**Hand-over after the visit to the petrochemical site's fire brigade**

The brigade wants a remote-controlled tracked robot that drags hoses to a fire, plays a water cannon on it and reports back by video, sound and gas readings, so that no crew stands close. We expect to build 120 a year.

**Water**
- 80 L/s from two DN80 hoses, on GB 12514.3 snap couplings. Supply is 1.35 MPa at the couplings, and the waterway must bear 1.6 MPa.
- A jet that throws 70 m, and a wide fog.
- Aim 40° to each side and from -15° to +80°. Either sweep takes 12 s at most.
- On level ground it must stay standing at every aim, also if power fails while the pump runs. The crew must then be able to aim by hand.

**Driving**
- 1.3 m/s. A 50 % ramp without hoses.
- 3,000 N of hose pull, with the pump off or on.
- 130 mm ground clearance. Wades 350 mm. Rides over 25 mm debris.

**Reconnaissance**
- O2, CO2, CO, H2S, CH4 and NH3 readings and a camera view from at least 1.6 m above ground, reached within 30 s.

**Limits**
- Stowed: 2,100 mm long, 1,000 wide, 1,600 high. At most 800 kg.
- 48 V battery; three-hour missions at a mean draw of 1,200 W.
- IP65, -20 to +60 °C. It stands in radiant heat and must cool itself.

**The maker** is a special-vehicle builder with machining, sheet-metal, welding, paint and assembly shops. Foundries, forges, moulders, extruders, gear cutters, spring makers, platers and electronics houses are within reach.

# The design

## The jet tries to tip the robot

At 1.0 MPa water leaves at up to 44.7 m/s, so 80 kg/s pushes back with 3.6 kN. The robot would tip about its last road wheels. The nozzle's axis crosses the tilt axis 745 mm up and 880 mm ahead of them, so at elevation e the moment is 3,600 × (0.745 cos e - 0.88 sin e) N m:

- level: 2,680 N m
- 20°: 1,440 N m

I estimate that the weight holds 2,200 N m; weighing must confirm it. A level jet is therefore out. A fog of 120° has about half the reaction, which gives 1,770 N m at -18°.

## Layout

| Question | Option | At the brief's limits | Result |
|---|---|---|---|
| Low aim | 110 kg of ballast in the nose, up to 800 kg | Holds 2,200 + 110 × 9.81 × 0.95 = 3,230 N m; a level jet at 1.6 MPa takes 3,180 | Rejected: no margin |
| | Only fog below 20° | 1,770 N m at worst; 2,090 at 1.6 MPa | Chosen, with 48 kg of ballast |
| Monitor's place | Tilt axis 440 mm ahead of the last wheels | 1,980 N m at 20°; 2,340 at 1.6 MPa, over 2,200; with the 48 kg of ballast 345 to spare, against 595 in the place below | Rejected |
| | 880 mm ahead | 1,440 N m; 1,700 at 1.6 MPa | Chosen |
| Sensor head | Fixed, sampling at 1.6 m | It reaches 183 mm above its gas inlets, to 1.78 m; the limit is 1.6 | Rejected |
| | Lifting | 1,445 mm stowed | Chosen |
| Road wheels | Fixed axles | 25 mm debris lifts the hull | Rejected |
| | Sprung trailing arms | Wheels rise 43 mm, the front pair 31 | Chosen |

A sealed steel hull 524 mm wide lies between the tracks, with the battery low amidships. The pipework stands on its lid, the monitor in front and the sensor column at the right.

## Aiming that holds without power

Each swivel has a single-start worm on a 60-tooth bronze wheel. A spur drive would need a brake, and a way to release it for hand aiming. The worm's lead angle is asin(2/24) = 4.8°, so it should hold by friction; that needs a test under vibration. A stowed handwheel fits the square end of either worm.

The jet's line crosses both axes, so the drives don't fight it. The barrel takes about 10 kg × 9.81 × 0.2 m = 20 N m, and a jet 10 mm off centre adds 36. The drive is rated 90 N m. A 90 rpm motor through 60:1 gives 9°/s.

With the jet straight up, the pan bearings take 3.6 kN × 190/65 = 10.5 kN each, against a static rating of 22 kN. Water pressure on the 90 mm seal adds 6,360 mm² × 1.0 MPa = 6.4 kN of thrust, against 45 kN.

The interlock goes by position, not pressure: the nozzle passes below 20° only with the pattern sleeve at fog, and the sleeve leaves fog only above it. The sleeve's screw must lock itself too; the actuator's maker has yet to confirm it.

## Waterway

The inlets join in 88.9 × 3 mm stainless pipe. The monitor's bore is 76 mm (75 in the return bend), so water runs at about 18 m/s. The loss up to the monitor's foot is estimated at 0.35 MPa.

Two castings are welded into the arch, and their swivel sockets are machined afterwards, so weld distortion cannot tilt the axes. The seam sees 3.6 kN × 239 mm = 860 N m of torsion and 3.6 × 75 = 270 of bending. Together, 901 N m over 46,700 mm³ is 19 MPa, against about 80 MPa yield as cast. This needs a weld through the full wall, hence the bevel.

Drain valves open when pressure is gone. A spray head with twelve 2 mm jets wets the deck, monitor and tracks, but not the sensor head above it.

## Tracks and drive

A 15-tooth sprocket at 60 mm pitch moves the track 0.9 m a turn. At 3,000 rpm and 30:1 that is 1.5 m/s. Rated torque of 265 N m at 143 mm radius gives 3.7 kN for the pair. A 50 % ramp takes 740 × 9.81 × 0.447 = 3.2 kN, plus rolling resistance.

At the 660 N m peak the shaft's 34 mm neck sees 157 MPa from bending and torsion, against a yield of 650 for 42CrMo4 if quenched and tempered; pretension and fatigue are still to be added. The outer 6208 bearing sees 4.6 kN × 107/38 = 13 kN before track pretension, against a static rating of about 18. That leaves 5 × 38/107 = 1.8 kN at the sprocket for pretension; if the track needs more, the bearing must grow.

Four stations a side have 58 N/mm springs. The last has 200 N/mm, since it takes the jet and the hoses. A side plate ties the stubs' outer ends.

## Raising the head

A Tr16x4 screw at 300 rpm lifts 20 mm/s, so 510 mm takes 25.5 s. The head and instruments weigh about 12 kg, or 118 N; the drive gives 450 N. An extruded tube slides in two acetal guides fixed to one wall of the column, so the weldment's width doesn't affect the fit.

## Pieces and processes at 120 a year

| Family | Material | Process and what it asks |
|---|---|---|
| Hull, ballast, hatches, side plates | S355 | Laser, brake, weld; flat profiles |
| Deck cover, column, head | DC01, 2 to 4 mm; column foot and head rib S355 | Laser, brake; open folds |
| Electrics shelves | Galvanised DX51D | Laser, brake; no paint |
| Swing arms | S355 | Plate, faced and bored |
| Wheels, rollers, hubs | S355; sprocket hubs C45 | Turned; round sections |
| Sprockets | Wear steel, 450 HB | Laser; flat teeth |
| Drive shafts, worms | 42CrMo4 | Turned, hobbed or thread-cut, ground |
| Monitor elbows | A356 | Sand cast; one core each |
| Spindles | Stainless 304 | Turned; seal runs on them |
| Barrel, sleeve, gear housings | 6061-T6 | Turned or milled, anodised |
| Guides | Acetal | Milled or turned |

Tracks, reducers, motors, dampers, bearings, worm wheels, couplings, valves, battery, sensors, motor drivers and radio are bought. The control boards are our own design.

## Power and leads

The battery holds 48 V × 100 Ah = 4.8 kWh; a mission takes 3.6. The stop button opens the contactor and the actuators' relay together. A spiral lead follows the head inside the column, and loops follow the monitor. Leads unplug at sockets in the lid, hood and head.

## Assembly and service

1. Weld and paint the hull, ballast included; fit the drives and the shelves, wire them from above, and close the lid.
2. Fit lift, column and pipework, then the deck cover and head.
3. Fit idlers, wheel stations, rollers, side plates and tracks.
4. Bolt on the finished monitor, raise the battery through the belly, and shut the hatches.

Fuses and controller have hatches of their own. The track motors are the poor spot: monitor, head, hose inlets, deck cover, lid and rear shelf come off first.

## Check

| Target | Verdict |
|---|---|
| 80 L/s at 1.35 MPa; 70 m throw; fog | To be tested |
| 1.6 MPa in the waterway | To be tested; 22 MPa hoop stress in the pipe |
| Two DN80 couplings | Met: GB 12514.3 snap type, rated 2.5 MPa against 1.6 |
| Aim ±40°, -15 to +80° | Met with fog: ±45°, -18 to +90°. Jet: missed below 20°; will the brigade accept fog alone there? |
| Sweep in 12 s | Met: 10.6 s for the 95° of tilt |
| Stands at every aim, also without power | Under the interlock: to be tested, calculated safe with the ballast. Missed if a jet, or with taut hoses even the fog, is cranked low by hand |
| Aim by hand | Met with fog; with a jet only from 20° up. Below 40° the hoses must be slack |
| 3,000 N hose pull | Pump off: the drives give 3,700 N, less rolling resistance; grip to be tested. Pump on: missed below about 79°; 940 N at 40°, none lower down |
| 1.3 m/s | Met: 1.5 |
| 50 % ramp | To be tested, with grip: rated 3.7 kN against 3.2 with the ballast and 3.5 at the full 800 kg, plus rolling resistance; how long the motors bear any overload must be worked out |
| 130 mm clearance | Met at rest: 150, and about 145 under the nose with the ballast. Missed with the jet at 20° or the fog at -18°: the springs pitch by 3 to 4°, which lowers the tail by 600 × tan 3° = 31 mm or more. It needs stiffer last springs, unless the brigade wants the 130 only with the pump off. Under hose pull: to be tested |
| 25 mm debris | To be tested: the front wheels rise 31 mm, less about 4 that the ballast takes, and jet and hose pull use up travel at the last wheels |
| Wading 350 mm; IP65; -20 to +60 °C | To be tested |
| Gas and camera at 1.6 m in 30 s | Met: 1.77 and 1.90 m in 25.5 s |
| Six gases, video and sound by radio | To be tested; a six-gas module, two cameras and a microphone are fitted |
| Size | Met: 1,870 × 900 × 1,445 mm; 1,990 long with the nozzle level |
| 800 kg | Open: 690 estimated, 740 with the ballast; the explosion protection comes on top |
| 48 V, three hours | Met when warm: 4.8 kWh against 3.6; at -20 °C to be tested |
| Self-cooling | Open: the spray needs the pump on. The sensor head needs a heat shield or a jet of its own, and the time that the robot bears the heat dry must be worked out |
| 120 a year | The processes suit it; shop hours and cost are to be worked out |

Trade-offs that are open or must be proved:

- With hoses on, the drivers stop at their rated 3,700 N. The robot drives forward only with the nozzle at 40° or above, where a jet hardly tips it. With the pump on, the jet's push of 3,600 × cos 40° = 2,760 N leaves 940 N of pull there, and 3,000 only above about 79°. This miss stays open: 3,000 N at 40° takes 5,760 N of drive, so stronger track drives, or the brigade's answer whether its crew can lay the hose first.
- Two 1.5 m webbing slings come with the robot. Each is choked round its hose and shackled to a rear tow eye, 205 mm up, so that the couplings don't take the pull; their grip on a charged hose is to be tested. Slanting down to the hose, they pull with an arm of about 0.25 m: 3,700 × 0.25 = 925 N m. With the fog at -18° and 1.6 MPa that would make 2,090 + 925 = 3,015, over the 2,200 + 485 = 2,685 held with the ballast. So the nozzle goes below 40° only once the robot has backed off the hoses, and without power the crew must slacken them before it cranks the nozzle lower.
- At 1.6 MPa the fog at -18° gives about 2,090 N m, close to the 2,200 that the robot holds without ballast. Seven 20 mm steel plates, welded to the nose between and above the tow eyes and clear of the hatch, weigh 48 kg and add 48 × 9.81 × 1.03 = 485 N m. They cost 740 kg in all, 3.2 kN on the ramp and some travel at the front wheels, and hide the ground from the nose camera up to 0.85 m ahead of the tracks.
- The front arm's stub sits on the hull side's sloped edge, its centre 3 mm outside. Its weld needs a load and leak test.
- The handwheel bypasses the interlock. If power fails with the sleeve at jet, the crew must not lower the nozzle below 20°; with the ballast, the robot starts to tip at about 7° at 1.6 MPa, and with the jet level at 1.0 MPa. A mechanical latch must keep the nozzle above 20° unless the sleeve is at fog, and the sleeve at fog below that; the crew also needs a hand drive for the sleeve. It has still to be worked out how the sleeve's 25 mm stroke frees a stop on the tilt axis, and how a crank reaches the sleeve's screw. The model below has neither of these, nor the explosion protection, and the robot can't be released without all three.
- There is no shut-off or relief valve on board; the crew shuts off at the pump. A relief valve for each hose comes with the robot and sits there, set for the length of hose laid, to keep the couplings from passing 1.6 MPa. Its size waits for the curve of the brigade's pump, and its settings for a flow test; the robot can't be released before both. The model has neither these valves nor the slings yet.
- Only the battery has a flameproof case. The robot must stay out of classified gas zones until all its electrics are assessed. Gas can drift anywhere on a petrochemical site, so the other electrics must get explosion protection for the zone the brigade names; weight, room in the hull and cost are to be worked out.

design.py (build123d, millimetres) builds the pieces and their assembly, and ends with product, the parts list, where each made piece names the folder of its shop programs. Its other words: bodies: what moves as one, the first standing still; joins: how the copies of a body hold; joints: a tree, each at 0 in the pose drawn; stops: copies that meet at the end of a range; loops: pins that close a linkage; couples: gears, screws, belts and cables; rolls: how it runs on the floor; springs: their two ends; cables: drawn only; order: each copy with the way it comes from, and how far; show: about six seconds of the product at work; along: threaded on before the wire is fixed; yearly: how many are made in a year; spec: the ratings, loads, sizes and flows of such a product; drives: what moves each axis; tools: tool points with their payload. Part 1 of 5:

FILE: design.py
"""Tracked firefighting and reconnaissance robot: 80 L/s monitor, lifting gas-sensor head, 48 V track drives."""
from functools import cache
from math import acos, asin, atan2, ceil, cos, degrees, dist, hypot, pi, radians, sin, tan

from build123d import *


SIDES = (-1, 1)  # right, left; a size that ends in _W is a distance from the centre plane
PITCH = {3: 0.5, 4: 0.7, 5: 0.8, 6: 1, 8: 1.25, 10: 1.5, 12: 1.75}  # ISO 261 coarse
CLEAR = {3: 3.4, 4: 4.5, 5: 5.5, 6: 6.6, 8: 9, 10: 11, 12: 13.5}  # ISO 273 medium
G_QUARTER, G_QUARTER_PITCH, G_QUARTER_CORE = 13.157, 1.337, 11.8  # ISO 228 G1/4
G_HALF, G_HALF_PITCH = 20.955, 1.814  # ISO 228 G1/2
G_INLET, G_INLET_PITCH = 75.184, 2.309  # ISO 228 G2 1/2
PANEL_D, PANEL_HOLE = 22, 22.5  # IEC 60947-5-1 panel cut-out
EDGE_BREAK = 0.3  # on cut edges that a hand meets: small sheets are tumbled, long flat plates chamfer-milled, and long folded sheets dressed by hand with a flap disc

# Hull
CLEARANCE, HULL_TOP, HULL_W = 150, 400, 262
HULL_REAR, HULL_FRONT, RIM_FRONT = -642, 600, 540
HULL_LINE = [(HULL_REAR, HULL_TOP), (HULL_REAR, CLEARANCE), (470, CLEARANCE), (HULL_FRONT, 270), (HULL_FRONT, 340), (RIM_FRONT, HULL_TOP)]
SIDE_T, TUB_T, TUB_BEND, RIM_T, LID_T = 8, 8, 12, 10, 8
GASKET_T, GASKET_GAP = 2.5, 1.6  # washers in the sponge gaskets stop the squeeze at 36 %
BAY_W, FLOOR = HULL_W - SIDE_T, CLEARANCE + TUB_T
LID_TOP = HULL_TOP + RIM_T + GASKET_GAP + LID_T
RIM_WIDTH, BULKHEAD_X = 34, (-140, 325)
LID_SCREW_W, LID_SCREW_X = 244, (-625, -465, -306, -68, 80, 228, 376, 523)
TOW_EYE_W, TOW_EYE_Z, PLATE_T = 220, (205, 305), 12  # rear and front
BALLAST_T, BALLAST_COUNT = 20, 7  # plates on the nose: 48 kg, which hold 485 N m against the jet
HATCH_SIZE, HATCH_OPENING, HATCH_T, REAR_HATCH_Z = (304, 156), (260, 114), 6, 320  # the rear one opens on the fuses, the front one on the controller and the relay
HATCH_SCREWS = [(x, y) for x in range(-141, 142, 94) for y in (-67.5, 67.5)]
BELLY_OPENING, BELLY_LAND, BELLY_LAP = (428, 418), 22, 12  # the battery is let down through the floor, on a flush hatch
BELLY_SIZE = tuple(v + 2 * BELLY_LAND for v in BELLY_OPENING)
BELLY_SCREWS = [(i * (BELLY_OPENING[0] + BELLY_LAND) / 10, k * (BELLY_OPENING[1] + BELLY_LAND) / 10) for i in range(-5, 6, 2) for k in range(-5, 6, 2) if 5 in (abs(i), abs(k))]
COUNTERSINK = 2.24  # ISO 10642: the head, in thread diameters

# Running gear
TRACK_W, TRACK_WIDTH, TRACK_PITCH = 375, 150, 60
BAND_T, LUG_H, CORD_DEPTH = 14, 12, 9  # the pitch holds on the cords, so deep in the band
HORN_H, HORN_IN, HORN_OUT, WINDOW = 26, 15, 27, (34, 15)
SPROCKET, SPROCKET_TEETH, TOOTH_H = (-570, 230), 15, 20  # the teeth clear the last arm by 9 at full bump
SPROCKET_PITCH_R = SPROCKET_TEETH * TRACK_PITCH / (2 * pi)
SPROCKET_R = SPROCKET_PITCH_R - CORD_DEPTH
WHEEL_R, TYRE_T, WHEEL_IN, WHEEL_OUT = 67, 10, 31, 62  # widths
WHEEL_Z = LUG_H + BAND_T + WHEEL_R
FIRST_WHEEL_X, STATION_PITCH, FRONT_WHEEL_X = -365, 190, 440
ARM_REACH, FRONT_ARM_REACH = (175, 150), (105, 122)  # wheel to pivot
ARM_LUG, FRONT_ARM_LUG = (60, 85), (4, 85)  # wheel to the damper's lower eye
ARM_T, ARM_SWING, FRONT_ARM_SWING, DAMPER_L = 28, 13, 14.8, 150  # each swing ends where its damper bottoms
ARM_PLATE_T = 30  # faced on both sides: the arm fits the clevis and sets the pivot's end play
WHEEL_SEAT_D, IDLER_SEAT_D, DRIVE_SEAT_D, SWIVEL_SEAT_D = 46.99, 61.99, 79.99, 114.99  # N7 for the 6204, 6206, 6208 and swivel bearings
WORM_SEAT_D, LIFT_SEAT_D = 31.99, 27.99  # M7 for the 7002 and 6001 bearings
WHEEL_BEARING, WHEEL_HUB_D, WHEEL_HUB_HALF, WHEEL_RING_T, WHEEL_WEB = (20, 47, 14), 56, 42, 2, (52, 58)
BUSH_D, BUSH_L, LUG_BUSH_D, LUG_BUSH_L, PIVOT_SEAL, PIVOT_BOSS_R, NIPPLE_ANGLE = 28, 13, 12, 25, (26, 4), 22, -30
BUSH_BORE = 20.05  # E6 to ISO 4379: pressing closes it by 0.03, which leaves 0.06 on the journal
CLEVIS_HALF, CLEVIS_PIN_L, CLEVIS_THREAD = 19.9, 40, 11
STATIONS = [*[(FIRST_WHEEL_X + k * STATION_PITCH, ARM_REACH, ARM_LUG) for k in range(4)], (FRONT_WHEEL_X, FRONT_ARM_REACH, FRONT_ARM_LUG)]
PIVOTS = [(x + reach[0], WHEEL_Z + reach[1]) for x, reach, _ in STATIONS]
LOWER_EYES = [(x + lug[0], WHEEL_Z + lug[1]) for x, _, lug in STATIONS]
UPPER_EYES = [(x, z + DAMPER_L) for x, z in LOWER_EYES]
ROLLERS, ROLLER_R = [(-185, 378), (200, 372)], 56
STUBS = PIVOTS + UPPER_EYES + ROLLERS
STUB_D, STUB_SPIGOT, JOURNAL_D, JOURNAL_HALF, SIDE_PLATE_T = 36, 24, 20, 29, 8
STAY_X, STAY_SCREW_Z = (-255, -55, 138, 385), (304, 338)
ROLLER_SPACER_L = (2 * JOURNAL_HALF - 2 * WHEEL_BEARING[2]) / 3
SEAT_UPPER, SEAT_LOWER, SPRING_OD, SPRING_WIRE, SPRING_COILS, SPRING_FREE = 24, 30, 48, 7, 6, 110  # 58 N/mm
REAR_SPRING_OD, REAR_SPRING_WIRE, REAR_SPRING_COILS, REAR_SPRING_FREE = 59, 10, 4.25, 101  # 200 N/mm: the last station takes the jet's reaction and the hoses' pull
DAMPER_D, SPRING_GUIDE_D, SPRING_GUIDE_L = 31, 37.5, 60
SPRING_L = DAMPER_L - SEAT_UPPER - SEAT_LOWER
BUMP_STOP_T, BUMP_STOP_SQUEEZE = 10, 3
IDLER, IDLER_R, IDLER_CAP_PCD = (633, 300), 82, 80
SLIDE_SCREW_X, SLIDE_SCREW_Z = (-120, -94), 28  # from the idler: a socket reaches them between it and the side plate
SLIDE_SCREWS = [(x, way * SLIDE_SCREW_Z) for x in SLIDE_SCREW_X for way in SIDES]
PAD_T, SLIDE_T, SLIDE_TAIL, TENSION_LUG_X, TENSION_Z = 15, 20, -155, 440, 277
IDLER_TRAVEL, TENSION_BOLT_L = (-12, 22), 80  # back to fit a new track, forward to take up 37 mm of wear

# Track drive
DRIVE_RATIO, DRIVE_PCD, HUB_PCD, MOTOR_PCD = 30, 120, 96, 145
DRIVE_BEARING_W, DRIVE_SEAL_W, HUB_W, HUB_L = (259, 297), 319, 332, 56
DRIVE_SHAFT_W, SPLINE_RELIEF = 200, 12
SPLINE_D, SPLINE_MODULE, SPLINE_TEETH, SPLINE_ANGLE, SPLINE_SHIFT, SPLINE_PLAY = 37.5, 1.25, 28, 20, 0.8, 0.06  # JIS D 2001 involute spline: 36 MPa on the flanks at 660 N m
SPLINE_TOOTH = SPLINE_MODULE * (pi / 2 + 2 * SPLINE_SHIFT * tan(radians(SPLINE_ANGLE)))
SPLINE_ROOT, SPLINE_TIP, SPLINE_BORE = SPLINE_D - 2.4 * SPLINE_MODULE, SPLINE_D - 0.2 * SPLINE_MODULE, SPLINE_D - 2 * SPLINE_MODULE
DRIVE_GROOVE, DRIVE_HOLE = (133.3, 139.7, 2), 10.5  # the O-ring lies outside the screws
BEVEL_DEPTH, MOTOR_FACE = 144, 95

# Deck cover
DECK_T, DECK_HEM, TAIL_Z, TAIL_SLOPE = 2, 385, 524, 7
DECK_W, DECK_REAR = HULL_W + 0.2 + DECK_T, HULL_REAR - 0.5 - DECK_T
CREST_X, NOSE_X, NOSE_Z, NOSE_W, NOSE_CHAMFER = -35, 612, 502, 132, 35
STEP_X, WING_Z, WING_SLOPE, FLANK_FOOT = -76, 485, 5, (-10, 170)
HOOD_Z, HOOD_W, HOOD_X = 596, 80, (60, 422)
SIDE_VENT = [(365, 469), (530, 455, 3), (545, 434, 3), (365, 464)]
TAIL_SLOT_AT, TAIL_SLOT = (-588, 442), (42, 8)
DECK_SCREW_X, DECK_SCREW_Z, DECK_SCREW_HOLE = (-618, -255, 110, 470), 393, 7.5
LAMP_W, LAMP_Z, LAMP_D, NOSE_EYE_W, NOSE_EYE_Z = 205, 437, 48, 57, 433
STOP_AT, ANTENNA_AT, HOOD_SOCKET_AT = (-579, 0), (-525, -236), (150, -50)
HAND_HOLE_AT, HAND_HOLE, HAND_COVER = (-250, 145), (120, 200), (150, 230)  # left of the column, over the sockets of the cover's leads
HAND_COVER_SCREWS = [(a * (HAND_COVER[0] / 2 - 10), b * (HAND_COVER[1] / 2 - 10)) for a in SIDES for b in SIDES]

# Water: DN80 pipe and weld fittings to EN 10253
PIPE_OD, PIPE_WALL, TEE_ARM, ELBOW_R = 88.9, 3, 86, 76
TEE_X, PIPE_Z, SADDLE_X = -450, 492, -335
SOCKET_L, INLET_L, INLET_OD, INLET_BORE, VALVE_L, COUPLING_L = 60, 295, 84, 64, 22, 225
MALE_L, FEMALE_L, INLET_GASKET_T = 28, 30.5, 3  # the gasket is squeezed 17 %
COLLAR_D, COLLAR_L, COUPLING_NECK_D, RELEASE_L, RELEASE_STROKE = 78, 38, 72, 46, 16
DRAIN_AT, GAUGE_X, GAUGE_BOSS_D, GAUGE_BOSS_L = INLET_L - 45, 170, 22, 22
PEDESTAL_SIZE, PEDESTAL_T = (184, 140), 20
LEG_T, LEG_BEND, LEG_W, LEG_SCREW_W, LEG_SCREW_X = 8, 12, 58, 95, (-85, -40, 40, 85)
SADDLE_SCREWS = [(SADDLE_X + 35, y) for y in (-62, 62)]

# Monitor
PAN_X, PAN_Z, ARCH_Z, ARCH_R = 325, 672, 890, 75
TILT_X, TILT_Z, ELEVATION = 515, 745, 65
PAN_RANGE, TILT_RANGE, LOWEST_FULL_JET = (-45, 45), (-18, 90), 20
BORE, WATERWAY_OD, RETURN_R, OUTLET_R, OUTLET_FACE = 76, 94, 65, 60, 80
RETURN_CORE = 75  # leaves the long return bend a fuller wall, through which its risers feed it
WELD_BEVEL = 6.5  # 45 degrees, on the return bend's end, so that the weld goes through the wall; the bead fills it
FLANGE_D, FLANGE_PCD, FLANGE_T, SPIGOT_D, SPIGOT_L = 132, 116, 12, 86, 10
RISER_Z, RISER_FOOT_T = PIPE_Z + ELBOW_R + PEDESTAL_T, 16
RISER_SCREWS = [(78, 40), (-78, 40), (-78, -40), (78, -40)]  # clear of the gear housing above them
RETURN_SPAN, RETURN_DIP = hypot(TILT_X - PAN_X, ARCH_Z - TILT_Z), degrees(atan2(ARCH_Z - TILT_Z, TILT_X - PAN_X))
# Swivel, measured from the spindle's flange
SPINDLE_D, SPINDLE_L, SPINDLE_SEAL, SWIVEL_BEARING, SWIVEL_BEARING_T = 90, 116, 108, (17, 82), 13
SEAL_GROOVE, WEEP_D, SPINDLE_ANGLES = (96, 4.7), 4, (70, 112, 154, 206, 248, 290)
HOUSING_D, HOUSING_PCD, HOUSING_FROM, HOUSING_TO, CHAMBER_D, PILOT_Z, SOCKET_END = 158, 144, 12, 66, 128, 62, 125
WHEEL_KEY_Z, WHEEL_KEY_L = 55, 45
STOP_LUG_R, STOP_LUG_WIDTH, STOP_LUG_H, STOP_NOTCH_R, OVERRUN = 63, 12, 11, 66.5, 2
HOB_MODULE, WHEEL_TEETH, WORM_PD, WORM_L, WORM_Z, WHEEL_FACE = 2, 60, 24, 44, 46, 16
WORM_HELIX, WORM_BACKLASH, HOB_OVERSIZE = degrees(asin(HOB_MODULE / WORM_PD)), 0.15, 6
WORM_MODULE = HOB_MODULE / cos(radians(WORM_HELIX))
WORM_Y, WORM_LEAD = -(WORM_MODULE * WHEEL_TEETH + WORM_PD) / 2, pi * WORM_MODULE
WORM_BLOCK, WORM_BEARING, WORM_JOURNAL, WORM_CAP_T = 62, 47, 15.011, 8
WORM_CAP_SCREWS = [(a, b) for a in (-15, 15) for b in (-15, 15)]
ADAPTER_SIZE, ADAPTER_T, ADAPTER_SEAT, ADAPTER_SCREWS = (42, 64), 10, 4.5, [(a, b) for a in (-15, 15) for b in (-27, 27)]
SQUARE, SQUARE_L = 10, 14
BRACKET_SCREWS = [(x, 21) for x in (-40, 0, 40)]
# Nozzle, measured from the tilt axis
BARREL_OD, BARREL_END, SPIDER_AT, SLEEVE_FROM, SLEEVE_HEAD, NOZZLE_TIP, NOZZLE_D = 104, 304, 210, 222, 266, 340, 144
SLEEVE_GROOVES, SLEEVE_GROOVE = (292, 312), (5, 2)
SLEEVE_BORE, SLEEVE_PLAY = 100, 0.2  # the bore and the barrel's land are both hard-anodised, which leaves 0.12 of play
SPIDER_T, FOG_ANGLE, BAFFLE_LIFT = 24, 60, 7.7  # half of the fog's cone; the baffle's rim over the barrel's mouth
SLEEVE_STROKE, SLEEVE_SEAL, ACTUATOR_R, ACTUATOR_FLAT, ACTUATOR_ENDS = 25, 284, 65, 50, (106, 188)
ACTUATOR_SCREWS = [(ACTUATOR_ENDS[0], 0), (ACTUATOR_ENDS[1], -9), (ACTUATOR_ENDS[1], 9)]
SPRAY_Y, SPRAY_BOSS_D, SPRAY_BOSS_Z, SPRAY_HEAD_Z, SPRAY_TOP = 54, 34, 950, 1050, 1156
DEFLECTOR_D, DEFLECTOR_H, DEFLECTOR_SEAT, DEFLECTOR_SKIRT, DEFLECTOR_SLOT = 68, 25, 15.5, 6.5, 8
SPRAY_NECK_D, SPRAY_THREAD, SPRAY_JET_D, SPRAY_JET_COUNT = 24, (16, 1.5), 2, 12
BOX_AT, BOX_TILT, BOX_SIZE, BOX_LID_T, BRACKET_T = (276, 848), 14, (190, 88, 64), 6, 10
BOX_PANEL = (130, 46, 1.5)
BOX_GASKET_T, BOX_GASKET_GAP = 1, 0.8
BOX_GLANDS, BOX_GLAND_Z = (-54, -27, 0, 27, 54), 54  # 18 above the board's mated plugs
HANDWHEEL_FOOT, HANDWHEEL_LEAN, HANDWHEEL_D, HANDWHEEL_H = (298, 911), 40, 112, 46

# Column, lift and head
COLUMN_X, COLUMN_Y, COLUMN_WIDTH, COLUMN_T, COLUMN_TOP, COLUMN_SEAM = (-290, -85), -206, 110, 3, 1218, 25
FOOT_T, FOOT_INNER_Y, LEAD_WAY, LEAD_GRIP = 10, -136, 14, (20, 12)
VENT_X, VENT_Z, PORT_Z, PORT_D = -234, 1150, 714, 28
RIB_Y, RIB_DEPTH, RIB_KNEE, RIB_TOP = -161, 24, 600, 735
TUBE_X, TUBE_SIZE, TUBE_WALL, TUBE_PORTS = -155, (100, 80), 3, [(x, y) for x in (-42, 42) for y in (-32, 32)]  # wall and screw ports
LIFT_STROKE, LIFT_SCREW_X, LIFT_LEAD, LIFT_NUT_H, COIL_X = 510, -178, 4, 28, -130
COIL_R, COIL_TURNS = 18, 50  # the head's spiral lead: 250 long when closed, rated to 1000
LIFT_MODULE, LIFT_TEETH, LIFT_BASE_H, LIFT_POCKET, SLIDER_Z, SLIDER_T = 1.5, 40, 44, 24, 485, 30
LIFT_MOTOR_X = LIFT_SCREW_X - LIFT_MODULE * LIFT_TEETH
LIFT_BASE_SCREWS = [(x, COLUMN_Y + y) for x in (-272, -220) for y in (-41, 41)]
GUIDE_TOPS, GUIDE_DEPTH, GUIDE_SCREW_X, GUIDE_PLAY, GUIDE_CLEAR = (1055, COLUMN_TOP), 25, (-270, -226, -98), 0.5, 2  # play on the tube; room to the three free walls
GUIDE_LEAD_AT, GUIDE_LEAD_D, WIPER_T, WIPER_GRIP = (-246, COLUMN_Y - 32), 24, 2, 0.5
CAP_SCREWS = [(x, COLUMN_Y + side * 25) for x in (-276, -216, -96) for side in SIDES]
HEAD_X, HEAD_HALF, HEAD_TOP, HEAD_FLOOR, HEAD_T = (-272, -25), 80, 1445, 1262, 2
HEAD_HEM, HEAD_CHIN, HEAD_CREASE, HEAD_CAMERA_Z, HEAD_BEVEL = 1303, 1253, 1338, 1388, 15
HEAD_RIB, HEAD_RIB_Z = (6, 108, 4), 1340
HEAD_SCREW_X, HEAD_SCREW_Z, TRAY_T = (-245, -75), 1315, 4

# Electrics
BATTERY_X, BATTERY_SIZE, BATTERY_SCREWS = 88, (410, 350, 205), [(x, y) for x in (-170, 170) for y in (-188, 188)]
BATTERY_Z = FLOOR - GASKET_GAP + PLATE_T
SHELF_T, SHELF_W, SHELF_Z, SHELF_LIP, SHELF_SCREW_Y, SHELF_SCREW_Z = 4, 220, 308, 22, (-40, 40), 336
REAR_SHELF_END, FRONT_SHELF_X, SHELF_SLOT_X, POSTS = -598, (335, 498), 385, [(-422, 0), *[(x, y) for x in (348, 420) for y in (-82, 82)]]
CABLE_HOLE_W, CABLE_HOLE_Z, CABLE_HOLE_D, CABLE_SLOT_Z, CABLE_SLOT = 218, 352, 56, 380, (76, 24)
BOARD_SIZE, BOARD_T, BOARD_SCREWS = (150, 60), 1.6, [(x, y) for x in (-70, 70) for y in (-25, 25)]
SOCKET_ROW, SOCKET_H = 22, 12
SOCKETS = {**{name: (x, -SOCKET_ROW) for name, x in zip(("supply", "motor 1", "motor 2", "motor 3", "output 1"), BOX_GLANDS)},
           **{name: (x, SOCKET_ROW) for name, x in {"bus 1": -54, "bus 2": -36.5, "bus 3": -25, "sensor 1": -12, "sensor 2": 2, "output 2": 18, "output 3": 36, "output 4": 54}.items()}}
DRIVER_AT, DRIVER_SCREWS = [(-290, side * 140) for side in SIDES], [(x, y) for x in (-88, 88) for y in (-42, 42)]
CONTACTOR_AT, RELAY_AT, TWO_SCREWS = (-350, 0), (472, 0), [(0, -38), (0, 38)]
FUSE_X, FUSE_L, FUSE_SCREWS = -552, 56, [(-38, 0), (38, 0)]  # a row behind the rear hatch
CHARGE_FUSE_AT, DRIVER_FUSES_AT, FUSE_AT, SMALL_FUSE_AT = [(FUSE_X, y) for y in (-108, 0, 66, 108)]
STUD_Z, DRIVER_STUD, CONTACTOR_STUD = 364, 46, 14
BATTERY_PLUG_X, BATTERY_PLUG_W, BATTERY_NOSE, BATTERY_EYES = (-130, -70), 56, (-92, (32, 80), 14), [(-170, 130), (170, -130)]
BATTERY_PLUG_SCREWS = [(side * 66, 386) for side in SIDES]
CONVERTER_AT, RADIO_AT, BOARD_AT = [(385, 150), (455, 150)], (420, -150), (466, 0)
MODULE_SCREWS = [(0, -54), (0, 54)]
ISOLATOR_Y, CHARGER_Y, REAR_PANEL_Z = 190, -190, 355
GAS_AT, GAS_SCREWS = (-232, COLUMN_Y), [(0, -58), (0, 58)]
NOSE_LEADS = ("left lamp", "camera", "range", "right lamp")
LID_SOCKETS = {"pressure": (90, 170), "head": (-90, -85), "lift": (-255, -85), "sounder": (-215, -85),  # plugged before the cover goes on
               **{name: (HAND_HOLE_AT[0] + 50 * k, HAND_HOLE_AT[1] - 30) for k, name in enumerate(("antenna", "stop", "monitor"), -1)},
               **{name: (HAND_HOLE_AT[0] + 50 * k - 25, HAND_HOLE_AT[1] + 30) for k, name in enumerate(NOSE_LEADS, -1)}}
COLUMN_CABLE_X, COLUMN_CABLE_Z, COLUMN_CABLE_D = -250, 500, 44


# ---------------------------------------------------------------- sketches and features

def polar(r, angle, about=(0, 0)):
    return about[0] + r * cos(radians(angle)), about[1] + r * sin(radians(angle))


def circle_of(count, pcd, start=0):
    return [polar(pcd / 2, start + 360 * k / count) for k in range(count)]


def round_trip(points):
    return list(zip(points, [*points[1:], points[0]]))


def section(*corners):
    """Half section of a turned piece in the XZ plane, from corners (radius, z) or (radius, z, chamfer)."""
    spots = [Vector(c[0], 0, c[1]) for c in corners]
    points = []
    for k, (spot, corner) in enumerate(zip(spots, corners)):
        neighbours = spots[k - 1], spots[(k + 1) % len(spots)]
        points += [spot + (other - spot).normalized() * corner[2] for other in neighbours] if len(corner) > 2 else [spot]
    return Face(Wire.make_polygon(points))


def outline(*corners):
    """A flat outline from corners (x, y) or (x, y, radius)."""
    face = Face(Wire.make_polygon([c[:2] for c in corners]))
    for x, y, r in (c for c in corners if len(c) > 2):
        face = face.fillet_2d(r, [face.vertices().sort_by_distance((x, y, 0))[0]])
    return face if face.normal_at().Z > 0 else -face


def tangents(discs):
    """For a band round discs (x, y, radius), anticlockwise: the angle at which it leaves each one."""
    return [degrees(atan2(b[1] - a[1], b[0] - a[0]) - acos((a[2] - b[2]) / dist(a[:2], b[:2]))) for a, b in round_trip(discs)]


def band(*discs, grow=0):
    """The face inside that band."""
    leave, edges = tangents(discs), []
    for k, (a, b) in enumerate(round_trip(discs)):
        wrap = (leave[k] - leave[k - 1]) % 360
        edges.append(Edge.make_three_point_arc(*(polar(a[2] + grow, leave[k - 1] + wrap * f, a) for f in (0, 0.5, 1))))
        edges.append(Edge.make_line(polar(a[2] + grow, leave[k], a), polar(b[2] + grow, leave[k], b)))
    return Face(Wire(edges))


def oval(length, d):
    """A slot between centres length apart, or a circle."""
    return band((-length / 2, 0, d / 2), (length / 2, 0, d / 2)) if length else Face(Wire.make_circle(d / 2))


def half_tooth(module, teeth, backlash, r):
    """Half the angle that an involute tooth of 20 degrees takes at radius r."""
    pitch_r = module * teeth / 2
    pressure = lambda r: acos(min(pitch_r * cos(radians(20)) / r, 1))
    return degrees((pi * module / 2 - backlash) / (2 * pitch_r) + tan(pressure(pitch_r)) - pressure(pitch_r) - tan(pressure(r)) + pressure(r))


def gear_outline(module, teeth, backlash):
    """With a tooth on +X."""
    root, tip = module * (teeth / 2 - 1.25), module * (teeth / 2 + 1)
    half = lambda r: half_tooth(module, teeth, backlash, r)
    foot = root + 0.25 * module
    radii, edges = (foot, (foot + tip) / 2, tip), []
    for angle in (360 * k / teeth for k in range(teeth)):
        edges += [Edge.make_three_point_arc(*(polar(r, angle - half(r)) for r in radii)),
                  Edge.make_line(polar(tip, angle - half(tip)), polar(tip, angle + half(tip))),
                  Edge.make_three_point_arc(*(polar(r, angle + half(r)) for r in radii[::-1])),
                  Edge.make_three_point_arc(polar(foot, angle + half(foot)), polar(root, angle + 180 / teeth), polar(foot, angle + 360 / teeth - half(foot)))]
    return Face(Wire(edges))


def spline_outline(root_d, tip_d, thickness):
    """The drive shaft's spline, or the hole for it, with a gap on +X. thickness: on the pitch circle."""
    pitch_r = SPLINE_MODULE * SPLINE_TEETH / 2
    pressure = lambda r: acos(pitch_r * cos(radians(SPLINE_ANGLE)) / r)
    half = lambda r: degrees(thickness / (2 * pitch_r) + tan(pressure(pitch_r)) - pressure(pitch_r) - tan(pressure(r)) + pressure(r))
    return outline(*[polar(d / 2, 360 * (k + 0.5) / SPLINE_TEETH + way * half(d / 2)) for k in range(SPLINE_TEETH) for d, way in ((root_d, -1), (tip_d, -1), (tip_d, 1), (root_d, 1))])


def level(z, up=1):
    """The face at height z that looks up or down."""
    return Plane((0, 0, z), x_dir=(1, 0, 0), z_dir=(0, 0, up))


def facing(origin, normal, x_dir=None):
    return Plane(origin, x_dir=x_dir, z_dir=normal)


def cut_at(face, spots, cutter):
    add([face.location * Pos(x, y) * cutter for x, y in spots], mode=Mode.SUBTRACT)


def drill(face, spots, d, depth):
    """Plain holes into a face of the piece that is being built."""
    cut_at(face, spots, Solid.make_cylinder(d / 2, depth, level(-depth)))


def tap(face, spots, d, depth, pitch=None):
    """Blind tapped holes: the thread, then three pitches of the tap drill's hole and its point."""
    pitch = pitch or PITCH[d]
    core, end = (round(d - pitch + 0.01, 1) if d < 14 else ceil(2 * (d - pitch)) / 2) / 2, -depth - 3 * pitch
    cut_at(face, spots, Solid.revolve(section((0, 0), (d / 2, 0), (d / 2, -depth), (core, -depth), (core, end), (0, end - core * tan(radians(20)))), 360, Axis.Z))


def lead_in(face, d, size=0.8, at=(0, 0)):
    """Chamfers the mouth of a bore."""
    cut_at(face, [at], Solid.make_cone(d / 2 - 0.5, d / 2 + size, size + 0.5, level(-size - 0.5)))


def block(x, y, z, mode=Mode.ADD):
    """A box between two limits on each axis."""
    add(Solid.make_box(abs(x[1] - x[0]), abs(y[1] - y[0]), abs(z[1] - z[0]), Plane((min(x), min(y), min(z)))), mode=mode)


def boss(face, d, height, at=(0, 0)):
    add(face.location * Pos(*at) * Solid.make_cylinder(d / 2, height))


def hexagon(across_flats, z=0):
    return Pos(0, 0, z) * outline(*circle_of(6, across_flats / cos(radians(30))))


def rounded_box(x, y, r):
    return outline((x[0], y[0], r), (x[1], y[0], r), (x[1], y[1], r), (x[0], y[1], r))


def folded(facets, t, inside, neighbours=(), r=None):
    """Sheet t thick behind facets, each given by the corners of its outer face. It is bent, radius r, where two of them share an edge,
    and set back for a corner weld where one shares an edge with a neighbour. inside: a point behind them all."""
    r, skin, solids, lips = r or t, [], [], {}
    for corners in (*facets, *neighbours):
        points = [Vector(c) for c in corners]
        normal = sum((a.cross(b) for a, b in round_trip(points)), Vector()).normalized()
        skin.append((points, normal) if normal.dot(points[0] - Vector(inside)) > 0 else (points[::-1], -normal))
    for k, (points, normal) in enumerate(skin[:len(facets)]):
        lines = []
        for a, b in round_trip(points):
            way = (b - a).normalized()
            mate = next((j for j, (other, _) in enumerate(skin) if any(c == b and d == a for c, d in round_trip(other))), None)
            turn = 0 if mate is None else atan2(normal.cross(skin[mate][1]).dot(way), normal.dot(skin[mate][1]))
            bent = mate is not None and mate < len(facets)
            back = (r * bent + t * (turn > 0)) * tan(abs(turn) / 2) + 0.05 * (mate is not None and not bent)
            lines.append((a + normal.cross(way) * back, way, mate if bent else None, turn))
        corners = [p + u * ((q - p).cross(v).dot(normal) / u.cross(v).dot(normal)) for (p, u, *_), (q, v, *_) in round_trip([lines[-1], *lines[:-1]])]
        solids.append(Solid.extrude(Face(Wire.make_polygon(corners)), normal * -t))
        lips |= {(k, mate): (ends, way, turn) for ends, (_, way, mate, turn) in zip(round_trip(corners), lines) if mate is not None}
    for (k, j), ((a, b), way, turn) in lips.items():
        if k < j:
            (d, c), normal = lips[j, k][0], skin[k][1]
            a, b = a + way * max((c - a).dot(way), 0), b + way * min((d - b).dot(way), 0)
            lip = Face(Wire.make_polygon([a, b, b - normal * t, a - normal * t]))
            solids.append(Solid.revolve(lip, abs(degrees(turn)), Axis(a - normal * (r + t), way) if turn > 0 else Axis(a + normal * r, -way)))
    return solids[0].fuse(*solids[1:], tol=1e-4).clean() if solids[1:] else solids[0]


def break_edges(sheet, wanted=lambda face, edge: True, least_hole=25):
    """Breaks the cut edges of the sheet that is being built: round its cut-outs over least_hole across, and along the wanted straight sides of its flats."""
    faces, wedges = sheet.faces(), []
    skin = list(faces.sort_by(SortBy.AREA)[-2:])
    for face in skin:
        for edge in face.edges().filter_by(GeomType.LINE):
            skin += [f for f in faces if f not in skin and edge in f.edges() and f.normal_at(edge @ 0.5).dot(face.normal_at(edge @ 0.5)) > 0.9999]
    for face in (f for f in skin if f.geom_type == GeomType.PLANE):
        for edge in face.outer_wire().edges().filter_by(GeomType.LINE):
            if edge.length > 10 * EDGE_BREAK and sum(edge in f.edges() for f in skin) == 1 and wanted(face, edge):
                up = face.normal_at() * EDGE_BREAK
                inward = up.cross(edge % 0) * (1 if face.is_inside(edge @ 0.5 + up.cross(edge % 0)) else -1)
                wedges.append(Solid.extrude(Face(Wire.make_polygon([edge @ 0 + v for v in (2 * inward + up, up - inward, -inward - 2 * up)])), edge @ 1 - edge @ 0))
    rims = [edge for face in skin for wire in face.inner_wires() if wire.length > pi * least_hole for edge in wire.edges()]
    if rims:
        chamfer(rims, EDGE_BREAK)
    add(wedges, mode=Mode.SUBTRACT)


def mirrored(corners):
    return [(x, -y, z) for x, y, z in corners]


def across(corners):
    """A facet that spans the centre plane, from the corners of its left half."""
    return [*corners, *mirrored(corners)[::-1]]


# ---------------------------------------------------------------- hull

FOOT_SCREWS = [(x, -LID_SCREW_W) for x in LID_SCREW_X[2:4]]
RIM_SCREWS = [*[(x, side * LID_SCREW_W) for x in LID_SCREW_X for side in SIDES], *[(x, side * 80) for x in (LID_SCREW_X[0], LID_SCREW_X[-1]) for side in SIDES]]
FOOT_INNER_SCREWS = [(x, FOOT_INNER_Y) for x, _ in FOOT_SCREWS]
LEG_SCREWS = [(PAN_X + x, side * LEG_SCREW_W) for side in SIDES for x in LEG_SCREW_X]
DRIVE_SCREWS = circle_of(4, DRIVE_PCD, 45)
NOSE_SLOPE = [Vector(x, 0, z) for x, z in HULL_LINE[2:4]]
HATCH_SEATS = facing((HULL_REAR, 0, REAR_HATCH_Z), (-1, 0, 0), (0, 1, 0)), facing((NOSE_SLOPE[0] + NOSE_SLOPE[1]) / 2, Vector(0, 1, 0).cross(NOSE_SLOPE[1] - NOSE_SLOPE[0]), (0, 1, 0))
PANEL_SPOTS = [(y, REAR_HATCH_Z - REAR_PANEL_Z) for y in (ISOLATOR_Y, CHARGER_Y)]
STAY_SCREWS = [(x, z) for x in STAY_X for z in STAY_SCREW_Z]


def shifted(spots, by):
    return [(x + by[0], y + by[1]) for x, y in spots]


def centred_box(size, r):
    return rounded_box(*[(-v / 2, v / 2) for v in size], r)


def make_hull_side():
    with BuildPart() as side:
        extrude(outline(*[(x, z) if z == HULL_TOP else (x, z, TUB_BEND + TUB_T) for x, z in HULL_LINE]), SIDE_T)
        face = level(SIDE_T)
        drill(face, STUBS, STUB_SPIGOT + 0.2, SIDE_T)
        drill(face, [SPROCKET], 90.4, SIDE_T)
        drill(face, shifted(DRIVE_SCREWS, SPROCKET), CLEAR[10], SIDE_T)
        drill(face, [(x, DECK_SCREW_Z) for x in DECK_SCREW_X], 6, SIDE_T)
    return side.part


def make_hull_tub(dressed=True):
    line = [*HULL_LINE[:-1], (RIM_FRONT + 0.1, HULL_TOP - 0.1)]
    with BuildPart() as tub:
        add(folded([across([(a[0], BAY_W, a[1]), (b[0], BAY_W, b[1])]) for a, b in zip(line, line[1:])], TUB_T, (0, 0, 300), r=TUB_BEND))
        for seat in HATCH_SEATS:
            extrude(seat * centred_box(HATCH_OPENING, 6), -TUB_T, mode=Mode.SUBTRACT)
            drill(seat, HATCH_SCREWS, 6, TUB_T)
        drill(HATCH_SEATS[0], PANEL_SPOTS, PANEL_HOLE, TUB_T)
        extrude(Pos(BATTERY_X, 0, CLEARANCE) * centred_box([v + 3 for v in BELLY_SIZE], 9), TUB_T, mode=Mode.SUBTRACT)
        if dressed:
            break_edges(tub)
    return tub.part


def make_rear_hatch():
    with BuildPart() as hatch:
        extrude(centred_box(HATCH_SIZE, 8), HATCH_T)
        drill(level(HATCH_T), HATCH_SCREWS, CLEAR[6], HATCH_T)
    return hatch.part


def make_hatch_gasket():
    with BuildPart() as gasket:
        extrude(centred_box(HATCH_SIZE, 8), GASKET_T)
        extrude(centred_box(HATCH_OPENING, 6), GASKET_T, mode=Mode.SUBTRACT)
        drill(level(GASKET_T), HATCH_SCREWS, 12.4, GASKET_T)
    return gasket.part


def belly_frame(t, hole, lap=0):
    with BuildPart() as frame:
        extrude(centred_box([v + 2 * lap for v in BELLY_SIZE], 8), t)
        extrude(centred_box(BELLY_OPENING, 6), t, mode=Mode.SUBTRACT)
        drill(level(t), BELLY_SCREWS, hole, t)
    return frame.part


def make_belly_frame():
    """Welded inside the floor, round its opening; the bulkheads stand on it."""
    return belly_frame(RIM_T, 6, BELLY_LAP)


def make_belly_gasket():
    return belly_frame(GASKET_T, 12.4)


def make_belly_hatch():
    """Carries the battery on two rails. With the robot on 200 mm ramps, a trolley jack lets both down; the battery's plug parts by itself."""
    with BuildPart() as hatch:
        extrude(centred_box(BELLY_SIZE, 8), HATCH_T)
        drill(level(HATCH_T), BELLY_SCREWS, CLEAR[6], HATCH_T)
        for spot in BELLY_SCREWS:
            lead_in(level(HATCH_T), CLEAR[6], (6 * COUNTERSINK - CLEAR[6]) / 2, spot)
    return hatch.part


def make_bulkhead():
    foot = FLOOR + RIM_T
    with BuildPart() as bulkhead:
        extrude(outline((-BAY_W, HULL_TOP), (-BAY_W, foot + 10), (10 - BAY_W, foot), (BAY_W - 10, foot), (BAY_W, foot + 10), (BAY_W, HULL_TOP)), TUB_T)
        drill(level(TUB_T), [(side * CABLE_HOLE_W, CABLE_HOLE_Z) for side in SIDES], CABLE_HOLE_D, TUB_T)
        extrude(Pos(0, CABLE_SLOT_Z) * oval(*CABLE_SLOT), TUB_T, mode=Mode.SUBTRACT)
        drill(level(TUB_T), [(y, SHELF_SCREW_Z) for y in SHELF_SCREW_Y] + BATTERY_PLUG_SCREWS, 6, TUB_T)
    return bulkhead.part


def lid_outline():
    return rounded_box((HULL_REAR + 1, RIM_FRONT), (1 - HULL_W, HULL_W - 1), 4)


def rim_frame(t, hole):
    """Frame round the hull's open top, with a bar over the front bulkhead."""
    opening = (RIM_WIDTH - HULL_W, HULL_W - RIM_WIDTH)
    with BuildPart() as frame:
        extrude(lid_outline(), t)
        for x in ((HULL_REAR + RIM_WIDTH, BULKHEAD_X[1] - 23), (BULKHEAD_X[1] + TUB_T / 2, RIM_FRONT - RIM_WIDTH)):
            extrude(rounded_box(x, opening, 6), t, mode=Mode.SUBTRACT)
        drill(level(t), RIM_SCREWS, hole, t)
    return frame.part


def make_hull_rim():
    return rim_frame(RIM_T, 8)


def make_lid_gasket():
    return rim_frame(GASKET_T, 16.4)


def make_lid():
    with BuildPart() as lid:
        extrude(lid_outline(), LID_T)
        drill(level(LID_T), RIM_SCREWS, CLEAR[8], LID_T)
        drill(level(LID_T), FOOT_INNER_SCREWS + LEG_SCREWS + SADDLE_SCREWS + LIFT_BASE_SCREWS, 8, LID_T)
        drill(level(LID_T), list(LID_SOCKETS.values()), 16, LID_T)  # M16 x 1.5, EN 60423
    return lid.part


def make_battery_rail():
    with BuildPart() as rail:
        extrude(rounded_box((-195, 195), (-16, 16), 3), PLATE_T)
        drill(level(PLATE_T), [(x, 0) for x, y in BATTERY_SCREWS if y > 0], 8, PLATE_T)
    return rail.part


def make_shelf_post():
    height = SHELF_Z - SHELF_T - FLOOR
    with BuildPart() as post:
        revolve(section((0, 0), (10, 0, 1), (10, height, 0.5), (0, height)), Axis.Z)
        tap(level(height), [(0, 0)], 6, 14)
    return post.part


def make_tow_eye():
    with BuildPart() as eye:
        extrude(outline((0, -27), (56, -27, 26), (56, 27, 26), (0, 27)), PLATE_T)
        drill(level(PLATE_T), [(29, 0)], 26, PLATE_T)
    return eye.part


def make_ballast_plate():
    """Welded in a stack to the nose. Its foot stands between the tow eyes, with room for their shackles; x and y are the robot's y and z."""
    half, foot = HULL_W - 4, TOW_EYE_W - 48
    with BuildPart() as plate:
        extrude(outline((-foot, 270, 10), (foot, 270, 10), (foot, 345, 10), (half, 345, 10), (half, 380, 10), (-half, 380, 10), (-half, 345, 10), (-foot, 345, 10)), BALLAST_T)
        chamfer(plate.faces().sort_by(Axis.Z)[-1].edges(), 3)  # for the weld to the next plate
    return plate.part


def make_stub():
    """Stainless, welded into the hull side with 309L wire; carries an arm, a damper or a top roller, and the side plate on its end."""
    shoulder, end, r = TRACK_W - JOURNAL_HALF - HULL_W, TRACK_W + JOURNAL_HALF - HULL_W, JOURNAL_D / 2 - 0.02
    with BuildPart() as stub:
        revolve(section((0, -SIDE_T), (STUB_SPIGOT / 2, -SIDE_T, 1), (STUB_SPIGOT / 2, 0), (STUB_D / 2, 0), (STUB_D / 2, shoulder, 1), (r, shoulder), (r, end, 0.8), (0, end)), Axis.Z)
        tap(level(end), [(0, 0)], 10, 21)
    return stub.part


def make_stay():
    """Welded to the hull side between two stations; x runs out to the side plate, y is the robot's z."""
    length = TRACK_W + JOURNAL_HALF - HULL_W
    with BuildPart() as stay:
        block((0, length), (STAY_SCREW_Z[0] - 9, STAY_SCREW_Z[1] + 9), (-PLATE_T / 2, PLATE_T / 2))
        tap(Plane.YZ.offset(length), [(z, 0) for z in STAY_SCREW_Z], 6, 14)
    return stay.part


def make_tensioner_pad():
    with BuildPart() as pad:
        extrude(outline((SLIDE_TAIL + 5, -46, 6), (-39, -46, 14), (-39, 46, 14), (SLIDE_TAIL + 5, 46, 6)), PAD_T)
        drill(level(PAD_T), SLIDE_SCREWS, 12, PAD_T)
    return pad.part


def make_tensioner_lug():
    bolt = PAD_T + SLIDE_T / 2
    with BuildPart() as lug:
        extrude(outline((-18, 0), (18, 0), (18, bolt + 18, 10), (-18, bolt + 18, 10)), PLATE_T)
        drill(level(PLATE_T), [(0, bolt)], 12, PLATE_T)
    return lug.part


# ---------------------------------------------------------------- running gear

TRACK_DISCS = [(*SPROCKET, SPROCKET_R), (FIRST_WHEEL_X, WHEEL_Z, WHEEL_R), (FRONT_WHEEL_X, WHEEL_Z, WHEEL_R), (*IDLER, IDLER_R), (*ROLLERS[1], ROLLER_R), (*ROLLERS[0], ROLLER_R)]


def track_links():
    """A frame at each sprocket window and at each core, evenly spaced along the cords, on the band's inner face: x points out of the loop, y along it."""
    leave, runs = tangents(TRACK_DISCS), []
    for k, (a, b) in enumerate(round_trip([(x, z, r + CORD_DEPTH) for x, z, r in TRACK_DISCS])):
        runs.append((a, leave[k - 1], radians((leave[k] - leave[k - 1]) % 360) * a[2], dist(polar(a[2], leave[k], a), polar(b[2], leave[k], b))))
    length = sum(arc + straight for _, _, arc, straight in runs)
    count, first = round(length / TRACK_PITCH), radians((180 - leave[-1]) % 360) * SPROCKET_PITCH_R

    def frame(s):
        for disc, angle, arc, straight in runs:
            if s <= arc + straight:
                return Pos(*disc[:2]) * Rot(0, 0, angle + degrees(min(s, arc) / disc[2])) * Pos(disc[2] - CORD_DEPTH, max(s - arc, 0))
            s -= arc + straight
    return [[frame((first + (k + half) * length / count) % length) for k in range(count)] for half in (0, 0.5)]


def make_track():
    """Rubber band on steel cores: staggered lugs outside, two rows of guide horns inside, a window for each sprocket tooth."""
    windows, cores = track_links()
    edge, top = TRACK_WIDTH / 2, BAND_T + LUG_H
    lug = outline((BAND_T - 6, -19), (top, -12), (top, 12), (BAND_T - 6, 19))
    horn = outline((4, -12), (4, 12), (-HORN_H, 4), (-HORN_H, -4))
    window = outline((-5, -WINDOW[0] / 2), (top, -WINDOW[0] / 2), (top, WINDOW[0] / 2), (-5, WINDOW[0] / 2))
    rows = [(cores, lug, 14, edge), (windows, lug, -edge, -14), (cores, horn, HORN_IN, HORN_OUT), (cores, horn, -HORN_OUT, -HORN_IN)]
    with BuildPart() as track:
        extrude(Face(band(*TRACK_DISCS, grow=BAND_T).outer_wire(), [band(*TRACK_DISCS).outer_wire()]), edge, both=True)
        add([at * Pos(0, 0, z0) * Solid.extrude(shape, (0, 0, z1 - z0)) for frames, shape, z0, z1 in rows for at in frames])
        add([at * Pos(0, 0, -WINDOW[1] / 2) * Solid.extrude(window, (0, 0, WINDOW[1])) for at in windows], mode=Mode.SUBTRACT)
        block((FIRST_WHEEL_X - WHEEL_R, FRONT_WHEEL_X + WHEEL_R), (-LUG_H, 0), (-edge, edge), Mode.SUBTRACT)  # the ground flattens the lugs' corners
    return track.part

def make_side_plate():
    """Ties the stubs' outer ends: a beam over the dampers, a lobe down to each pivot and an ear up to each top roller. The first lobe reaches under the idler's bolts."""
    eye_z, hem = UPPER_EYES[0][1], 290
    x = UPPER_EYES[0][0]
    corners = [(x - 42, eye_z + 26, 22), (x - 42, eye_z - 21, 22), (x + 29, eye_z - 21, 6), (x + 37, hem, 6)]  # the hem steps up over the stout rear spring
    for x, z in PIVOTS[:-1]:
        corners += [(x - 52, hem, 14), (x - 20, z - 22, 22), (x + 20, z - 22, 22), (x + 44, hem, 14)]
    x, z = PIVOTS[-1]
    front = IDLER[0] + SLIDE_SCREW_X[0] - 17
    corners += [(front - 36, hem, 12), (front - 36, z + 14, 24), (x - 22, z - 22, 30), (x + 22, z - 22, 20), (x + 22, z + 18, 18), (front, z + 36, 16), (front, eye_z + 26, 24)]
    for x, z in ROLLERS[::-1]:
        corners += [(x + 34, eye_z + 26, 8), (x + 27, z + 28, 25), (x - 27, z + 28, 25), (x - 34, eye_z + 26, 8)]
    with BuildPart() as plate:
        extrude(outline(*corners), SIDE_PLATE_T / 2, both=True)
        drill(level(SIDE_PLATE_T / 2), STUBS, CLEAR[10], SIDE_PLATE_T)
        drill(level(SIDE_PLATE_T / 2), STAY_SCREWS, CLEAR[6], SIDE_PLATE_T)
    return plate.part


def nipple_seat(reach):
    return facing((*polar(PIVOT_BOSS_R, NIPPLE_ANGLE, reach), 0), (*polar(1, NIPPLE_ANGLE), 0), (0, 0, 1))


def arm(reach, lug):
    """A trailing arm about its wheel's axis. Its nipple feeds the gap between the two bushes."""
    root = tuple(v * max(lug[0] / reach[0], 0.3) for v in reach)
    with BuildPart() as part:
        with BuildSketch() as shape:
            add(band((0, 0, 29), (*reach, PIVOT_BOSS_R)))
            before = shape.vertices()
            Circle(WHEEL_HUB_D / 2 + 8)
            add(band((*root, 20), (*lug, 14)))
            fillet([v for v in shape.vertices() if all(dist(tuple(v), tuple(b)) > 0.1 for b in before) and dist((v.X, v.Y), lug) > 14.1], 9)
        extrude(amount=ARM_T / 2, both=True)
        for spot, d in (((0, 0), WHEEL_HUB_D), (reach, BUSH_D), (lug, LUG_BUSH_D)):
            drill(level(ARM_T / 2), [spot], d, ARM_T)
        lead_in(level(ARM_T / 2), WHEEL_HUB_D, 0.5)
        drill(nipple_seat(reach), [(0, 0)], 6, PIVOT_BOSS_R)
    return part.part


def make_swing_arm():
    return arm(ARM_REACH, ARM_LUG)


def make_front_arm():
    return arm(FRONT_ARM_REACH, FRONT_ARM_LUG)


BUSH_FLANGE = JOURNAL_HALF - ARM_T / 2 - 0.3


def make_arm_bush():
    """Its flange holds a wiper, which keeps water out and lets the old grease pass."""
    r, fit, seal, floor = BUSH_BORE / 2, BUSH_D / 2 + 0.02, PIVOT_SEAL[0] / 2, BUSH_FLANGE - PIVOT_SEAL[1]
    with BuildPart() as bush:
        revolve(section((r, -BUSH_L, 0.5), (fit, -BUSH_L, 0.8), (fit, 0), (17, 0), (17, BUSH_FLANGE, 0.5), (seal, BUSH_FLANGE, 0.3), (seal, floor), (r, floor)), Axis.Z)
    return bush.part


WHEEL_BEARING_Z = WHEEL_HUB_HALF - WHEEL_BEARING[2]


def make_wheel_hub():
    """Pressed into the arm up to its collar; it sets the two bearings 70 apart, under the tyres."""
    r, fit, seat, end, face = WHEEL_HUB_D / 2 - 0.5, WHEEL_HUB_D / 2 + 0.025, WHEEL_SEAT_D / 2, WHEEL_HUB_HALF, ARM_T / 2
    with BuildPart() as hub:
        revolve(section((seat, -end, 0.5), (r, -end, 0.5), (r, -face), (fit, 1 - face), (fit, face), (r + 3.5, face), (r + 3.5, face + 4, 0.5), (r, face + 4), (r, end, 0.5), (seat, end, 0.5),
                        (seat, WHEEL_BEARING_Z), (21, WHEEL_BEARING_Z), (21, -WHEEL_BEARING_Z), (seat, -WHEEL_BEARING_Z)), Axis.Z)
    return hub.part


def make_wheel_axle():
    end, shoulder = WHEEL_WEB[0] - 1, WHEEL_BEARING_Z
    with BuildPart() as axle:
        revolve(section((0, -end), (10, -end, 1), (10, -shoulder), (13, -shoulder), (13, shoulder), (10, shoulder), (10, end, 1), (0, end)), Axis.Z)
        for up in SIDES:
            tap(level(up * end, up), [(0, 0)], 8, 20)
    return axle.part


def make_road_wheel():
    """z = 0 is the middle of the track. It runs 1 mm round the hub's end, as a labyrinth before the bearing's seal."""
    rim, recess, floor, (inner, outer) = WHEEL_R - TYRE_T, WHEEL_HUB_D / 2 + 0.5, WHEEL_HUB_HALF + WHEEL_RING_T, WHEEL_WEB
    with BuildPart() as wheel:
        revolve(section((10.01, floor, 0.5), (recess, floor), (recess, WHEEL_IN, 1), (rim, WHEEL_IN, 1), (rim, WHEEL_OUT, 1), (48, WHEEL_OUT), (45, outer), (4.5, outer), (4.5, inner), (10.01, inner)), Axis.Z)
    return wheel.part


def make_tyre():
    with BuildPart() as tyre:
        revolve(section((WHEEL_R - TYRE_T + 0.05, WHEEL_IN + 1), (WHEEL_R, WHEEL_IN + 1, 2), (WHEEL_R, WHEEL_OUT - 1, 2), (WHEEL_R - TYRE_T + 0.05, WHEEL_OUT - 1)), Axis.Z)
    return tyre.part


def damper_stroke():
    (px, pz), eye = PIVOTS[0], LOWER_EYES[0]
    swung = polar(dist(eye, PIVOTS[0]), degrees(atan2(eye[1] - pz, eye[0] - px)) - ARM_SWING, PIVOTS[0])
    return DAMPER_L - dist(swung, UPPER_EYES[0])


DAMPER_END = DAMPER_L - SEAT_LOWER - damper_stroke() - BUMP_STOP_T + BUMP_STOP_SQUEEZE


def make_damper_body():
    """About its upper eye, with the rod toward -z. The piston meets the end of the bore 1 mm past the rubber stop's working squeeze."""
    eye, end = Plane.XZ.offset(0.3 - JOURNAL_HALF), 19 + damper_stroke() - DAMPER_END
    with BuildPart() as body:
        revolve(section((0, -12), (12, -12), (12, 5 - SEAT_UPPER), (26, 5 - SEAT_UPPER), (26, -SEAT_UPPER), (DAMPER_D / 2, -SEAT_UPPER), (DAMPER_D / 2, -DAMPER_END, 1), (6.1, -DAMPER_END),
                        (6.1, 10 - DAMPER_END), (12.1, 10 - DAMPER_END), (12.1, end), (0, end)), Axis.Z)
        boss(Plane.XZ.offset(-13), 34, 26)
        boss(eye, 27, 2 * JOURNAL_HALF - 0.6)
        drill(Plane.XZ.offset(JOURNAL_HALF), [(0, 0)], JOURNAL_D, 2 * JOURNAL_HALF)
    return body.part


def make_damper_rod():
    """About its clevis pin."""
    piston = DAMPER_L - DAMPER_END + 10
    with BuildPart() as rod:
        revolve(section((0, SEAT_LOWER - CLEVIS_THREAD), (5, SEAT_LOWER - CLEVIS_THREAD, 0.6), (5, SEAT_LOWER), (6, SEAT_LOWER), (6, piston), (12, piston), (12, piston + 8), (0, piston + 8)), Axis.Z)
    return rod.part


def make_damper_clevis():
    """Screws onto the damper's rod and seats the spring."""
    fork = ARM_T / 2 + 0.2
    with BuildPart() as clevis:
        boss(level(SEAT_LOWER - 5), 52, 5)
        extrude(Pos(0, 0, -10) * rounded_box((-11, 11), (-CLEVIS_HALF, CLEVIS_HALF), 2), SEAT_LOWER + 5)
        block((-11, 11), (-fork, fork), (-10, SEAT_LOWER - CLEVIS_THREAD), Mode.SUBTRACT)
        drill(level(SEAT_LOWER), [(0, 0)], 10, CLEVIS_THREAD)
        drill(Plane.XZ.offset(CLEVIS_HALF), [(0, 0)], 10.1, 2 * CLEVIS_HALF)
    return clevis.part


def make_clevis_pin():
    """Shoulder screw ISO 7379, 10 x 40, thread M8"""
    with BuildPart() as pin:
        revolve(section((0, -CLEVIS_PIN_L - 13), (4, -CLEVIS_PIN_L - 13, 0.6), (4, -CLEVIS_PIN_L), (4.99, -CLEVIS_PIN_L, 0.3), (4.99, 0), (8, 0), (8, 7, 0.7), (0, 7)), Axis.Z)
        extrude(hexagon(5, 7), -4.2, mode=Mode.SUBTRACT)
    return pin.part


def coil_room(outside, wire):
    """The room that a damper's coil takes as fitted."""
    with BuildPart() as spring:
        revolve(section((outside / 2 - wire, 0), (outside / 2, 0), (outside / 2, SPRING_L), (outside / 2 - wire, SPRING_L)), Axis.Z)
    return spring.part


def make_damper_spring():
    return coil_room(SPRING_OD, SPRING_WIRE)


def make_rear_spring():
    return coil_room(REAR_SPRING_OD, REAR_SPRING_WIRE)


def make_spring_guide():
    """Pressed on the rear damper's body, up to its seat at z = 0; it centres the stout spring, and its nose leads into the lower coils."""
    fit, r = DAMPER_D / 2 - 0.1, SPRING_GUIDE_D / 2
    with BuildPart() as guide:
        revolve(section((fit, -SPRING_GUIDE_L), (r, -SPRING_GUIDE_L, 2), (r, 0, 0.5), (fit, 0, 1)), Axis.Z)
    return guide.part


def make_top_roller():
    """Runs between the horns, on the unbroken band to each side of the windows."""
    seat, shoulder, rim, hub = WHEEL_SEAT_D / 2, ROLLER_SPACER_L / 2, HORN_IN - 1.5, ROLLER_R - HORN_H - 2
    end = shoulder + WHEEL_BEARING[2]
    with BuildPart() as roller:
        revolve(section((seat, -end, 0.5), (hub, -end, 0.5), (hub, -rim), (ROLLER_R, -rim, 1), (ROLLER_R, rim, 1), (hub, rim), (hub, end, 0.5), (seat, end, 0.5),
                        (seat, shoulder), (21, shoulder), (21, -shoulder), (seat, -shoulder)), Axis.Z)
    return roller.part


def make_roller_spacer():
    r = JOURNAL_D / 2 + 0.25
    with BuildPart() as spacer:
        revolve(section((r, 0, 0.4), (13.5, 0, 0.4), (13.5, ROLLER_SPACER_L, 0.4), (r, ROLLER_SPACER_L, 0.4)), Axis.Z)
    return spacer.part


IDLER_BEARING, IDLER_BEARING_T = (-59, 32), 16  # from the middle of the track
SLIDE_W = HULL_W + PAD_T


def make_idler():
    waist, seat = IDLER_R - HORN_H - 6, IDLER_SEAT_D / 2
    with BuildPart() as idler:
        revolve(section((seat, -WHEEL_OUT, 0.5), (IDLER_R, -WHEEL_OUT, 3), (IDLER_R, -WHEEL_IN, 1.5), (waist, -WHEEL_IN), (waist, WHEEL_IN), (IDLER_R, WHEEL_IN, 1.5), (IDLER_R, WHEEL_OUT, 3),
                        (seat, WHEEL_OUT, 0.5), (seat, IDLER_BEARING[1]), (28, IDLER_BEARING[1]), (28, IDLER_BEARING[0] + IDLER_BEARING_T), (seat, IDLER_BEARING[0] + IDLER_BEARING_T)), Axis.Z)
        tap(level(WHEEL_OUT), circle_of(4, IDLER_CAP_PCD, 45), 6, 13)
    return idler.part


def make_idler_cap():
    with BuildPart() as cap:
        revolve(section((0, 2), (26, 2), (26, -3), (30.95, -3, 0.5), (30.95, 0), (50, 0), (50, 6, 1.5), (0, 6)), Axis.Z)
        drill(level(6), circle_of(4, IDLER_CAP_PCD, 45), CLEAR[6], 6)
    return cap.part


def make_idler_axle():
    root, end = SLIDE_W + SLIDE_T - TRACK_W, IDLER_BEARING[1] + IDLER_BEARING_T - 0.5
    with BuildPart() as axle:
        revolve(section((0, root - SLIDE_T), (19.9, root - SLIDE_T, 3), (19.9, root), (24, root), (24, -WHEEL_OUT - 3, 1), (19, -WHEEL_OUT - 3), (19, IDLER_BEARING[0]),
                        (15, IDLER_BEARING[0]), (15, end, 1), (0, end)), Axis.Z)
        tap(level(end), [(0, 0)], 12, 24)
    return axle.part
